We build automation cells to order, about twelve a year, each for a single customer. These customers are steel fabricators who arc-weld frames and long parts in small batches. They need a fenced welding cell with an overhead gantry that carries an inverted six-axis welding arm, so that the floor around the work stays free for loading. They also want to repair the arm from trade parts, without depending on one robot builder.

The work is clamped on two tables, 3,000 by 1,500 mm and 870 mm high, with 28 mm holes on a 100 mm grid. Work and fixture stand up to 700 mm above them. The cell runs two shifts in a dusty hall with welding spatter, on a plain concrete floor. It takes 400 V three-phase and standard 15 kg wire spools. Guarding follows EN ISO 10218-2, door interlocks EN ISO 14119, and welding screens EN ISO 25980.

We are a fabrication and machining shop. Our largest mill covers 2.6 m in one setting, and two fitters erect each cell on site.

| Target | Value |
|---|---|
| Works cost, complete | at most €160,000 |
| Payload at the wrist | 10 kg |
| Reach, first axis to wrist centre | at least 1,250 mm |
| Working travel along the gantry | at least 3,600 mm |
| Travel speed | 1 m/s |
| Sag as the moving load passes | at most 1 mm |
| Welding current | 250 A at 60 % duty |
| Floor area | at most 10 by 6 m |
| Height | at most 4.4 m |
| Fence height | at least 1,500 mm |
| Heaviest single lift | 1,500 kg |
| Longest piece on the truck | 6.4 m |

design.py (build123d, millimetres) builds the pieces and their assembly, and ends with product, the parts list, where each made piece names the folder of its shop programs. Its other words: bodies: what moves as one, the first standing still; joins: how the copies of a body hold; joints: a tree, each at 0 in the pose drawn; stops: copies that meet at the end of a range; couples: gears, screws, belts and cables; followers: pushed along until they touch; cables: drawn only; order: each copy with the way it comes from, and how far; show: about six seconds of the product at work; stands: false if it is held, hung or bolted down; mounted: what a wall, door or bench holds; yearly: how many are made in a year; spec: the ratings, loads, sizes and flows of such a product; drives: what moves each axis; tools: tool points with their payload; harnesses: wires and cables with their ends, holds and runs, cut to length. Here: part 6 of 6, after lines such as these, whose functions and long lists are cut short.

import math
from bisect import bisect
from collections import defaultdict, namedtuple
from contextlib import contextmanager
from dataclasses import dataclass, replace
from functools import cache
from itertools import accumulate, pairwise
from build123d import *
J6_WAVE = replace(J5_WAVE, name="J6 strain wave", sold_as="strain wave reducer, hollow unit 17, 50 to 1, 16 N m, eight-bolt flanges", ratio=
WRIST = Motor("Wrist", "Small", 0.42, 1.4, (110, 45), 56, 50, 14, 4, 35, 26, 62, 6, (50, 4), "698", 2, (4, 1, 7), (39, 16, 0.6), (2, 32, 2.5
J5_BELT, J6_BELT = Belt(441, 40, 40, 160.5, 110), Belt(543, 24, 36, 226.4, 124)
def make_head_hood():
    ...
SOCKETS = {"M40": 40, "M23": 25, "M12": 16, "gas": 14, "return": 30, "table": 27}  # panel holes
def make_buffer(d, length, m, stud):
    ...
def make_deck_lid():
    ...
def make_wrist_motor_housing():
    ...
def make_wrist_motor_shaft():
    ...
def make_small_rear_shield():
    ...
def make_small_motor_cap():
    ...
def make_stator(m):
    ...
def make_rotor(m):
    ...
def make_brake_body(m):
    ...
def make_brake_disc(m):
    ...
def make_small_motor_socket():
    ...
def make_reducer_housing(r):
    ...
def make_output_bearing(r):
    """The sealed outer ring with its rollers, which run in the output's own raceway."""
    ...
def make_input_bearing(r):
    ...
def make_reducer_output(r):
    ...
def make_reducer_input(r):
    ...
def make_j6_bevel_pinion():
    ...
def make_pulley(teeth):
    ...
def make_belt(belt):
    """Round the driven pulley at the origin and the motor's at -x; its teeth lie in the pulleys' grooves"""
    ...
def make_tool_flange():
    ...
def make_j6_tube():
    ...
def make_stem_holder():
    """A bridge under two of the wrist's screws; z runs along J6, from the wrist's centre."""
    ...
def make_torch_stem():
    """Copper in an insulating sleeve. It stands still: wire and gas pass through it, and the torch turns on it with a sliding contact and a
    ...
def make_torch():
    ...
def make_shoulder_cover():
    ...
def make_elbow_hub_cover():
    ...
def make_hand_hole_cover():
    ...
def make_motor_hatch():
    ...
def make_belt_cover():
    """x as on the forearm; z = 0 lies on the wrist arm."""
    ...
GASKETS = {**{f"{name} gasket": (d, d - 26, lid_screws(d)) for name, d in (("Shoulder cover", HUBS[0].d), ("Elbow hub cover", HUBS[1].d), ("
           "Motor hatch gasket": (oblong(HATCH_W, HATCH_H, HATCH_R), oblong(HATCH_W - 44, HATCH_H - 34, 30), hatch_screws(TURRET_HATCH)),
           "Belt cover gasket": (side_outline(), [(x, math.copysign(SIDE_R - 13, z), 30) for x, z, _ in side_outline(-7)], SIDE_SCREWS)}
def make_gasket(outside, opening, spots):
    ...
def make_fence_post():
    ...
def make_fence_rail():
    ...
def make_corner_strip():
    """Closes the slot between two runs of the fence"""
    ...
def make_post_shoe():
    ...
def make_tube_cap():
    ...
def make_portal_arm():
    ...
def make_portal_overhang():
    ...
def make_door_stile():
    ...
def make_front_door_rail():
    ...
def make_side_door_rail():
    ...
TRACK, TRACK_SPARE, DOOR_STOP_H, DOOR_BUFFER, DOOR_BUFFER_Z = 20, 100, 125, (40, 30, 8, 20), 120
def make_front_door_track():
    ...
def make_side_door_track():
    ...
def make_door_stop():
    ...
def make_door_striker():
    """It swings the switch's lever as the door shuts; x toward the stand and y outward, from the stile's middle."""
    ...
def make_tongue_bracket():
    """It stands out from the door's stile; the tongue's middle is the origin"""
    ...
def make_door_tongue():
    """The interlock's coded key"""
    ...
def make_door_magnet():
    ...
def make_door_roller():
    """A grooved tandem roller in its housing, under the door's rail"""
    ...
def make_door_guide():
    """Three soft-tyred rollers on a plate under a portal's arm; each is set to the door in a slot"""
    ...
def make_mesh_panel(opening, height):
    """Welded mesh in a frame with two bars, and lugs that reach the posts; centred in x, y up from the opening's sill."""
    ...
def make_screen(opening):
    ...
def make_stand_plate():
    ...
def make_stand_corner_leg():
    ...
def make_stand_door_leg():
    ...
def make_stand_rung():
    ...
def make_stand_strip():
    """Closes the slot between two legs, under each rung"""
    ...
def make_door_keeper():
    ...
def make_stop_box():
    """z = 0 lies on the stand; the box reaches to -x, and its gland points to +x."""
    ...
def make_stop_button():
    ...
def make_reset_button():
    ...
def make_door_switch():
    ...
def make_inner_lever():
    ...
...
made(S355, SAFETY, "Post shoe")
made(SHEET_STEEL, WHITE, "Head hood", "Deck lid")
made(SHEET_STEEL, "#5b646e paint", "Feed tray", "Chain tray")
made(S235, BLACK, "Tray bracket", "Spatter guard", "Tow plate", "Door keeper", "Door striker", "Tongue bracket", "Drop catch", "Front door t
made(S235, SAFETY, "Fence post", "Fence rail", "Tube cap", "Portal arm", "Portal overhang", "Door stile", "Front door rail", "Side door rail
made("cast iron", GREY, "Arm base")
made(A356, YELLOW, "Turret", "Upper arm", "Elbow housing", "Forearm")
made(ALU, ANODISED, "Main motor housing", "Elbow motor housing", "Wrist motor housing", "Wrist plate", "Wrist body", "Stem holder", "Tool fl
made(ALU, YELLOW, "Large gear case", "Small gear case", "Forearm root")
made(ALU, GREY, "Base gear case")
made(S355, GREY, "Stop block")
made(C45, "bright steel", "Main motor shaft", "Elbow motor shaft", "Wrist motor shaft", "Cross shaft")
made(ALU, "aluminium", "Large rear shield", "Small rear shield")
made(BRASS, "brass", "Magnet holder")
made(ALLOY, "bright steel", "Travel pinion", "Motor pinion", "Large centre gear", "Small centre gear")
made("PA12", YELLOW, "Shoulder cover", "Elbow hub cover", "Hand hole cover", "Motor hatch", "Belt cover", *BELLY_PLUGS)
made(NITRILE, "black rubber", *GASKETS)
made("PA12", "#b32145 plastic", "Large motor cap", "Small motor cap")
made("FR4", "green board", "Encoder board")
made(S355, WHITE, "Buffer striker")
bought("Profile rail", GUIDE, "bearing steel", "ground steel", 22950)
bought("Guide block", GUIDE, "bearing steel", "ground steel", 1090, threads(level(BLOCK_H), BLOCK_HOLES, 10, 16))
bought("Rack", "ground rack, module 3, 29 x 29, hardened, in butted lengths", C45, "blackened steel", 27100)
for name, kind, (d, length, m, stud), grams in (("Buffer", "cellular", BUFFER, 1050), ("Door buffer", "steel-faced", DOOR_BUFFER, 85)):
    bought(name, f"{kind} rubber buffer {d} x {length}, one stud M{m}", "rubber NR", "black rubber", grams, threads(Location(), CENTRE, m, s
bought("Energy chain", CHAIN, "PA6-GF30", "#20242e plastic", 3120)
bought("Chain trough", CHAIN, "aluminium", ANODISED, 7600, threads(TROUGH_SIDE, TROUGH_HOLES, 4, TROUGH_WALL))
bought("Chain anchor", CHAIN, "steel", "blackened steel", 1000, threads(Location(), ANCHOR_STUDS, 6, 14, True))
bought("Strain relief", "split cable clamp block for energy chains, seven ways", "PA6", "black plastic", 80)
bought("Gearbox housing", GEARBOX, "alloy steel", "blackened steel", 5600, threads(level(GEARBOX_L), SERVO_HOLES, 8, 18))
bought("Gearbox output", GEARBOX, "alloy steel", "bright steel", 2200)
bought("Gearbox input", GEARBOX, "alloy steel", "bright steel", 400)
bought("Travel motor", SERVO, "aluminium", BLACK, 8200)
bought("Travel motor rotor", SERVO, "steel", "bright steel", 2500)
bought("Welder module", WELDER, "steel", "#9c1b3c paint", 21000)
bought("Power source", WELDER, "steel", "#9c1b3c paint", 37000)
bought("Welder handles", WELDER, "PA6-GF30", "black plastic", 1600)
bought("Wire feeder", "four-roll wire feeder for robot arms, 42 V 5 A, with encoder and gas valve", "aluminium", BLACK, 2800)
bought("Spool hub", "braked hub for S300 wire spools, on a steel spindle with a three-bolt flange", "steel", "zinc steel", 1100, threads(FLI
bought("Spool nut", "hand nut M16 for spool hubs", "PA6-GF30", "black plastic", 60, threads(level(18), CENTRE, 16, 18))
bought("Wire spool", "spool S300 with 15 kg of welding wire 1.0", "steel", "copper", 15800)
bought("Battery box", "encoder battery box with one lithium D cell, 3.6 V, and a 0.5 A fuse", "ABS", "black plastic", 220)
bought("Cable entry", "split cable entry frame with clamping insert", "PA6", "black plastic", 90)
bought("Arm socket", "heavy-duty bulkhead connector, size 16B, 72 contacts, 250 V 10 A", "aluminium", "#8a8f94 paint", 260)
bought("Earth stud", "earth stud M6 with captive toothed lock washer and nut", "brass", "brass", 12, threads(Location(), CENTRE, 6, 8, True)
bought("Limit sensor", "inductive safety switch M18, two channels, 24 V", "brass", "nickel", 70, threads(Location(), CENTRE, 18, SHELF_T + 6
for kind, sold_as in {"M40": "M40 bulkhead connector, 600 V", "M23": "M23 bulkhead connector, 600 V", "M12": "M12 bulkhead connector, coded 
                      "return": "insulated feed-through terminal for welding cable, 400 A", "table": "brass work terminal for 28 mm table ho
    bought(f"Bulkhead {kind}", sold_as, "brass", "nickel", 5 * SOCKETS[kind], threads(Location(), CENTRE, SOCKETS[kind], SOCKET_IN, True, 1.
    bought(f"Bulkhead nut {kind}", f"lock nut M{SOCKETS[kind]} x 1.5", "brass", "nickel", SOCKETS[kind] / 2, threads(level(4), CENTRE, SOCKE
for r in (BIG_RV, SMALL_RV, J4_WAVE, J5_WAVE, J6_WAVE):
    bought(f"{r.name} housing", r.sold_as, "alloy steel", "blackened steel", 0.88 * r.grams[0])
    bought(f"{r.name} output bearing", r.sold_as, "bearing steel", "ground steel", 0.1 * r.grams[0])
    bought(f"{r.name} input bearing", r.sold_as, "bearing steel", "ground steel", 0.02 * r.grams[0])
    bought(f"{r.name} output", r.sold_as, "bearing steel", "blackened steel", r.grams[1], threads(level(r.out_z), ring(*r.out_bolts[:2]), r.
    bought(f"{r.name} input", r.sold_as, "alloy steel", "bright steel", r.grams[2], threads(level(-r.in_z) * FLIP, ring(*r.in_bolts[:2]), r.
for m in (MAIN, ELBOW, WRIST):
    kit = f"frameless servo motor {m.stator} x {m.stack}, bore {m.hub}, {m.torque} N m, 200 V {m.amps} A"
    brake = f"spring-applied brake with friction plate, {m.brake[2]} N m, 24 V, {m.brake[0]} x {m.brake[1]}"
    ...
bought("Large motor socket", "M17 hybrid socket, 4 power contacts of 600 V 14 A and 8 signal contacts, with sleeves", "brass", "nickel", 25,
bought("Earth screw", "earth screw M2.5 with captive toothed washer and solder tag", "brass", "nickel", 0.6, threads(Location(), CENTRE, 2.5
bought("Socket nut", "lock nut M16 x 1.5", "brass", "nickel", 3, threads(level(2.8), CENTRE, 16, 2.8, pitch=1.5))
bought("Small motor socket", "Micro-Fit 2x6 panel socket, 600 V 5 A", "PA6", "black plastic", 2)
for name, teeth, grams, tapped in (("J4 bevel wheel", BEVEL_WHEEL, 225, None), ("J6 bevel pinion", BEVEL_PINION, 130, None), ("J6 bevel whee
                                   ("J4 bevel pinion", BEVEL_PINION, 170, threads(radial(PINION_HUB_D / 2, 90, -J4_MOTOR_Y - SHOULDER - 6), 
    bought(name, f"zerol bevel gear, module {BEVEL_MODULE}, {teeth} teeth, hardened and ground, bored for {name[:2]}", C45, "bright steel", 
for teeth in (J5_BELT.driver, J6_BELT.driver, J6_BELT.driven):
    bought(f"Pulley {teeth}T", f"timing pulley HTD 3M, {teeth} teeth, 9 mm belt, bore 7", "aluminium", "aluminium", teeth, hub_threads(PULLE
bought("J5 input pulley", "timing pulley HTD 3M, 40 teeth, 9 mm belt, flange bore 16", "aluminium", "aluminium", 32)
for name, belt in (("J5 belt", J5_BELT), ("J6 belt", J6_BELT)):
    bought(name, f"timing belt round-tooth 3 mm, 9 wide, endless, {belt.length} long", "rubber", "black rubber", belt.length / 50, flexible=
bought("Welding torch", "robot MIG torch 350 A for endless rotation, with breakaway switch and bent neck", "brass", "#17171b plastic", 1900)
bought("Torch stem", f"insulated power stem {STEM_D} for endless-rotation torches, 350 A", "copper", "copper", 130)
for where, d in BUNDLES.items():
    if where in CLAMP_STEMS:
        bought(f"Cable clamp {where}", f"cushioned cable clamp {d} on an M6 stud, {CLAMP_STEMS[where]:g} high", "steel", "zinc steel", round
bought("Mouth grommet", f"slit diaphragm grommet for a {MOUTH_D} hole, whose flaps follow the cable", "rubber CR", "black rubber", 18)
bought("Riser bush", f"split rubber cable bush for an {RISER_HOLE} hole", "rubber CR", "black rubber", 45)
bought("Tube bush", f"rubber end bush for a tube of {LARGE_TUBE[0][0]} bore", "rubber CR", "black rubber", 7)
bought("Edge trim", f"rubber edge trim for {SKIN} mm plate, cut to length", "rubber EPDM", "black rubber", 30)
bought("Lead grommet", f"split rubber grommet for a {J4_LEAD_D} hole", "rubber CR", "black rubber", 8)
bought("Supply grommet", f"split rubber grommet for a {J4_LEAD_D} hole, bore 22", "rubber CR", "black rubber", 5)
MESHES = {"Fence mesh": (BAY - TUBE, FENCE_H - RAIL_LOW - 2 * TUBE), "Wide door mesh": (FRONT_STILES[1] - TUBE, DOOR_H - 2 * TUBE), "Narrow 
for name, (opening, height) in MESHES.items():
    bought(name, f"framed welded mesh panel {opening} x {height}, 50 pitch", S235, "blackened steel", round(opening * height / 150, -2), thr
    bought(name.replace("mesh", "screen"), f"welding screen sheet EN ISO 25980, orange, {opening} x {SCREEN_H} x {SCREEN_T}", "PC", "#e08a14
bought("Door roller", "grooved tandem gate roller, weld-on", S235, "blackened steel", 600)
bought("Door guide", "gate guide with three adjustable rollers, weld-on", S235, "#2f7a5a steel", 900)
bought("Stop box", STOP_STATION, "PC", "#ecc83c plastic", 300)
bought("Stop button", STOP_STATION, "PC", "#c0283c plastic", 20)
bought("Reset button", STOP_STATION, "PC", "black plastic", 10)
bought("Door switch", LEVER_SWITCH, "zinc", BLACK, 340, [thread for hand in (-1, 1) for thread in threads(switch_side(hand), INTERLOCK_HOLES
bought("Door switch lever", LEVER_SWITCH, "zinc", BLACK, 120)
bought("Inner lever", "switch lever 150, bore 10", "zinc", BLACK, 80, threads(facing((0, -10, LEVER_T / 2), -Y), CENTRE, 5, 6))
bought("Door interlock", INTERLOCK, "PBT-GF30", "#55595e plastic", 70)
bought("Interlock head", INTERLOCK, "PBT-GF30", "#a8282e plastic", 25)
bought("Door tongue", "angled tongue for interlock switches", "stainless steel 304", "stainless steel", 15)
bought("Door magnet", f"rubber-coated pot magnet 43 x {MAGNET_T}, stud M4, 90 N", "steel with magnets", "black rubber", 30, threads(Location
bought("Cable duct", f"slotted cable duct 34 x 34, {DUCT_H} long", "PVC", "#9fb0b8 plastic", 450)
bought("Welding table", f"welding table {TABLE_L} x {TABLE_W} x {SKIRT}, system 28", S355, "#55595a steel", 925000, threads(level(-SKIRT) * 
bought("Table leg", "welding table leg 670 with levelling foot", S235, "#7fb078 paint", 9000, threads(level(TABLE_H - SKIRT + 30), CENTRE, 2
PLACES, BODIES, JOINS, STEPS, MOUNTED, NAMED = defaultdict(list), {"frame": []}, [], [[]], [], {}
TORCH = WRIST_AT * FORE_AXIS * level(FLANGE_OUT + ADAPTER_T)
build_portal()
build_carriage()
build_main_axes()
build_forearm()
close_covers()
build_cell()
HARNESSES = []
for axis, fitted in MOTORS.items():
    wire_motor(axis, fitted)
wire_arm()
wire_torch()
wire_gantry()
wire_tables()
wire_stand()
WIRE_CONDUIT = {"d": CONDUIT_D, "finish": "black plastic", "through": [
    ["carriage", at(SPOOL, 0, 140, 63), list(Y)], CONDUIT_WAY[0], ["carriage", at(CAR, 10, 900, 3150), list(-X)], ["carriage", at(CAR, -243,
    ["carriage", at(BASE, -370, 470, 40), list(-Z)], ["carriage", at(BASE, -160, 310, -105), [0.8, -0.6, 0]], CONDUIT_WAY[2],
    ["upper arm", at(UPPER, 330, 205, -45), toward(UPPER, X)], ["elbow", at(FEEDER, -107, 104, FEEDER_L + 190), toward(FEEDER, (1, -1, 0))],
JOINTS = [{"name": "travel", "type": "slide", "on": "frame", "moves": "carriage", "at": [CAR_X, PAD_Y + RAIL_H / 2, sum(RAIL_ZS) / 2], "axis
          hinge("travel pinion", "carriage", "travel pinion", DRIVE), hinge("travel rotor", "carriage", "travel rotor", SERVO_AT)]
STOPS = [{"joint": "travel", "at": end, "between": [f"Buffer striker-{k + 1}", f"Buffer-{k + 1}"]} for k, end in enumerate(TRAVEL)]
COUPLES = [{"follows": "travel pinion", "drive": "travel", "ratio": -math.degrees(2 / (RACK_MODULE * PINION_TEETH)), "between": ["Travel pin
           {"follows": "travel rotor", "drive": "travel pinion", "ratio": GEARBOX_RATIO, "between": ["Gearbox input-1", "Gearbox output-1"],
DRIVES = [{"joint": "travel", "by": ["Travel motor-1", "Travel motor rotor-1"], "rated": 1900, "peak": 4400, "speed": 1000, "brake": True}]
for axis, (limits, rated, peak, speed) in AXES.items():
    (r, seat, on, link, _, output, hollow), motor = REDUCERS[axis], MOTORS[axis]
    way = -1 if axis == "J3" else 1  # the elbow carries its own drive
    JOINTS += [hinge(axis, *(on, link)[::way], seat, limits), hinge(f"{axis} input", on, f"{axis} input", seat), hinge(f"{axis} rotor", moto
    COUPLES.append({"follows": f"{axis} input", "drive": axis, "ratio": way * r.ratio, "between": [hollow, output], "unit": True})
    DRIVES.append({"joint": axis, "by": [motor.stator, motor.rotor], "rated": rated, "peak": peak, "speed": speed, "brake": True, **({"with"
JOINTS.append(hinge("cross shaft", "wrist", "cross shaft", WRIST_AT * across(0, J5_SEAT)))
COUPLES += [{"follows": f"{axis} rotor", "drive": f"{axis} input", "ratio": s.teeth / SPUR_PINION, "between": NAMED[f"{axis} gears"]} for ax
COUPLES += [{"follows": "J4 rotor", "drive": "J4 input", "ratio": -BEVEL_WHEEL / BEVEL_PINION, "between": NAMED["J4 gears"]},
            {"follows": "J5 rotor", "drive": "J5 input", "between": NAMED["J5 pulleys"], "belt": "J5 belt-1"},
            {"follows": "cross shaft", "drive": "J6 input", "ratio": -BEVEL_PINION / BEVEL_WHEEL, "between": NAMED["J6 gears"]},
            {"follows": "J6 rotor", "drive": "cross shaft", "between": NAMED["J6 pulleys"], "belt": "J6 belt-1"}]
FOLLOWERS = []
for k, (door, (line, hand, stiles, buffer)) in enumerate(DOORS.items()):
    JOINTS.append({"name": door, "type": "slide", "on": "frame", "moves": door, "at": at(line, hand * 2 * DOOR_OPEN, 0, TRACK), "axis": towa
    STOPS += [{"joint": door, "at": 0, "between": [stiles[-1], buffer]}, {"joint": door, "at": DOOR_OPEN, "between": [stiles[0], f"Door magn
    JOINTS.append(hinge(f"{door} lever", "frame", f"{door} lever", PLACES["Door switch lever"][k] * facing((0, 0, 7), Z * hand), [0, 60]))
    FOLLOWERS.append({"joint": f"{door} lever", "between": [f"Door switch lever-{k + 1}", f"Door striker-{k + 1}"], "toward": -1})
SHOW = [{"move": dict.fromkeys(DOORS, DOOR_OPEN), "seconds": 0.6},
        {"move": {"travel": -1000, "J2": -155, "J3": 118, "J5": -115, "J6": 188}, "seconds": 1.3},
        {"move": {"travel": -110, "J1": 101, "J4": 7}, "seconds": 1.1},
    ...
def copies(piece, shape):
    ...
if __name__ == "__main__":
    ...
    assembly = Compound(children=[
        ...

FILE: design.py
        *copies("Screw M4x40", make_cap_screw(4, 40)),  # Screw M4x40
        *copies("Pin seal", make_pin_seal()),  # Pin seal
        *copies("J6 strain wave housing", make_reducer_housing(J6_WAVE)),  # J6 strain wave housing
        *copies("J6 strain wave output", make_reducer_output(J6_WAVE)),  # J6 strain wave output
        *copies("J6 strain wave input", make_reducer_input(J6_WAVE)),  # J6 strain wave input
        *copies("J6 strain wave output bearing", make_output_bearing(J6_WAVE)),  # J6 strain wave output bearing
        *copies("J6 strain wave input bearing", make_input_bearing(J6_WAVE)),  # J6 strain wave input bearing
        *copies("J6 bevel pinion", make_j6_bevel_pinion()),  # J6 bevel pinion
        *copies("Tool flange", make_tool_flange()),  # Tool flange
        *copies("J6 tube", make_j6_tube()),  # J6 tube

        *copies("Stem holder", make_stem_holder()),  # Stem holder
        *copies("Torch stem", make_torch_stem()),  # Torch stem
        *copies("Set screw M4x5", make_set_screw(4, 5)),  # Set screw M4x5
        *copies("O ring 61", make_o_ring(61, 2)),  # O ring 61
        *copies("O ring 77", make_o_ring(77, 1)),  # O ring 77
        *copies("Dowel 3x8", make_pin(3, 8)),  # Dowel 3x8
        *copies("Welding torch", make_torch()),  # Welding torch
        *copies("Wrist motor housing", make_wrist_motor_housing()),  # Wrist motor housing
        *copies("Wrist motor stator", make_stator(WRIST)),  # Wrist motor stator
        *copies("Wrist motor shaft", make_wrist_motor_shaft()),  # Wrist motor shaft
        *copies("Wrist motor rotor", make_rotor(WRIST)),  # Wrist motor rotor
        *copies("Bearing 698 inner", make_inner_ring("698")),  # Bearing 698 inner
        *copies("Bearing 698 outer", make_outer_ring("698")),  # Bearing 698 outer
        *copies("Wave washer 698", make_wave_washer("698")),  # Wave washer 698
        *copies("Small rear shield", make_small_rear_shield()),  # Small rear shield
        *copies("Small brake body", make_brake_body(WRIST)),  # Small brake body
        *copies("Small brake disc", make_brake_disc(WRIST)),  # Small brake disc
        *copies("Small motor cap", make_small_motor_cap()),  # Small motor cap
        *copies("Small motor socket", make_small_motor_socket()),  # Small motor socket
        *copies("Washer M4", make_sleeve(*WASHERS[4])),  # Washer M4
        *copies("Screw M4x16", make_cap_screw(4, 16)),  # Screw M4x16
        *copies("Pulley 40T", make_pulley(40)),  # Pulley 40T
        *copies("J5 belt", make_belt(J5_BELT)),  # J5 belt
        *copies("Pulley 36T", make_pulley(36)),  # Pulley 36T
        *copies("Pulley 24T", make_pulley(24)),  # Pulley 24T
        *copies("J6 belt", make_belt(J6_BELT)),  # J6 belt
        *copies("Shoulder cover", make_shoulder_cover()),  # Shoulder cover
        *copies("Shoulder cover gasket", make_gasket(*GASKETS["Shoulder cover gasket"])),  # Shoulder cover gasket
        *copies("Button screw M4x12", make_button_screw(4, 12)),  # Button screw M4x12
        *copies("Elbow hub cover", make_elbow_hub_cover()),  # Elbow hub cover
        *copies("Elbow hub cover gasket", make_gasket(*GASKETS["Elbow hub cover gasket"])),  # Elbow hub cover gasket
        *copies("Hand hole cover", make_hand_hole_cover()),  # Hand hole cover
        *copies("Hand hole cover gasket", make_gasket(*GASKETS["Hand hole cover gasket"])),  # Hand hole cover gasket
        *copies("Motor hatch", make_motor_hatch()),  # Motor hatch
        *copies("Motor hatch gasket", make_gasket(*GASKETS["Motor hatch gasket"])),  # Motor hatch gasket
        *copies("Belt cover", make_belt_cover()),  # Belt cover
        *copies("Belt cover gasket", make_gasket(*GASKETS["Belt cover gasket"])),  # Belt cover gasket
        *copies("Deck lid", make_deck_lid()),  # Deck lid
        *copies("Head hood", make_head_hood()),  # Head hood
        *copies("Button screw M8x12", make_button_screw(8, 12)),  # Button screw M8x12
        *copies("Welding table", make_welding_table()),  # Welding table
        *copies("Table leg", make_table_leg()),  # Table leg
        *copies("Bulkhead table", make_bulkhead_socket("table")),  # Bulkhead table
        *copies("Bulkhead nut table", make_nut(SOCKETS["table"], SOCKETS["table"] + 6, 4)),  # Bulkhead nut table
        *copies("Fixture leg", make_fixture_leg()),  # Fixture leg
        *copies("Fence rail", make_fence_rail()),  # Fence rail
        *copies("Fixture rail", make_fixture_rail()),  # Fixture rail
        *copies("Post shoe", make_post_shoe()),  # Post shoe
        *copies("Fence post", make_fence_post()),  # Fence post
        *copies("Corner strip", make_corner_strip()),  # Corner strip
        *copies("Tube cap", make_tube_cap()),  # Tube cap
        *copies("Fence mesh", make_mesh_panel(*MESHES["Fence mesh"])),  # Fence mesh
        *copies("Fence screen", make_screen(MESHES["Fence mesh"][0])),  # Fence screen
        *copies("Button screw M6x12", make_button_screw(6, 12)),  # Button screw M6x12
        *copies("Portal arm", make_portal_arm()),  # Portal arm
        *copies("Front door track", make_front_door_track()),  # Front door track
        *copies("Door stop", make_door_stop()),  # Door stop
        *copies("Door buffer", make_buffer(*DOOR_BUFFER)),  # Door buffer
        *copies("Front door rail", make_front_door_rail()),  # Front door rail
        *copies("Door stile", make_door_stile()),  # Door stile
        *copies("Door striker", make_door_striker()),  # Door striker
        *copies("Tongue bracket", make_tongue_bracket()),  # Tongue bracket
        *copies("Door tongue", make_door_tongue()),  # Door tongue
        *copies("Door roller", make_door_roller()),  # Door roller
        *copies("Wide door mesh", make_mesh_panel(*MESHES["Wide door mesh"])),  # Wide door mesh
        *copies("Wide door screen", make_screen(MESHES["Wide door mesh"][0])),  # Wide door screen
        *copies("Door guide", make_door_guide()),  # Door guide
        *copies("Portal overhang", make_portal_overhang()),  # Portal overhang
        *copies("Side door track", make_side_door_track()),  # Side door track
        *copies("Side door rail", make_side_door_rail()),  # Side door rail
        *copies("Narrow door mesh", make_mesh_panel(*MESHES["Narrow door mesh"])),  # Narrow door mesh
        *copies("Narrow door screen", make_screen(MESHES["Narrow door mesh"][0])),  # Narrow door screen
        *copies("Stand plate", make_stand_plate()),  # Stand plate
        *copies("Stand corner leg", make_stand_corner_leg()),  # Stand corner leg
        *copies("Stand door leg", make_stand_door_leg()),  # Stand door leg
        *copies("Stand rung", make_stand_rung()),  # Stand rung
        *copies("Stand strip", make_stand_strip()),  # Stand strip
        *copies("Door keeper", make_door_keeper()),  # Door keeper
        *copies("Stop box", make_stop_box()),  # Stop box
        *copies("Stop button", make_stop_button()),  # Stop button
        *copies("Reset button", make_reset_button()),  # Reset button
        *copies("Screw M4x10", make_cap_screw(4, 10)),  # Screw M4x10
        *copies("Door switch lever", make_door_switch_lever()),  # Door switch lever
        *copies("Door switch", make_door_switch()),  # Door switch
        *copies("Screw M4x45", make_cap_screw(4, 45)),  # Screw M4x45
        *copies("Inner lever", make_inner_lever()),  # Inner lever
        *copies("Door interlock", make_door_interlock()),  # Door interlock
        *copies("Interlock head", make_interlock_head()),  # Interlock head
        *copies("Door magnet", make_door_magnet()),  # Door magnet
        *copies("Cable duct", make_cable_duct()),  # Cable duct
    ])

product = {
    "name": "Overhead gantry robot with an inverted six-axis welding arm",
    "yearly": 12,
    "pieces": PIECES,
    "bodies": BODIES,
    "joins": JOINS,
    "joints": JOINTS,
    "stops": STOPS,
    "couples": COUPLES,
    "followers": FOLLOWERS,
    "drives": DRIVES,
    "tools": [{"on": "Tool flange-1", "at": at(TORCH), "payload_kg": 10}],
    "harnesses": HARNESSES,
    "cables": [WIRE_CONDUIT],
    "order": STEPS[0],
    "show": SHOW,
    "stands": False,
    "mounted": MOUNTED,
    "spec": {"grams": 6900000, "volts": 400},  # estimated: 3.5 t of gantry and arm, 3.4 t of tables, fence and fixture
}
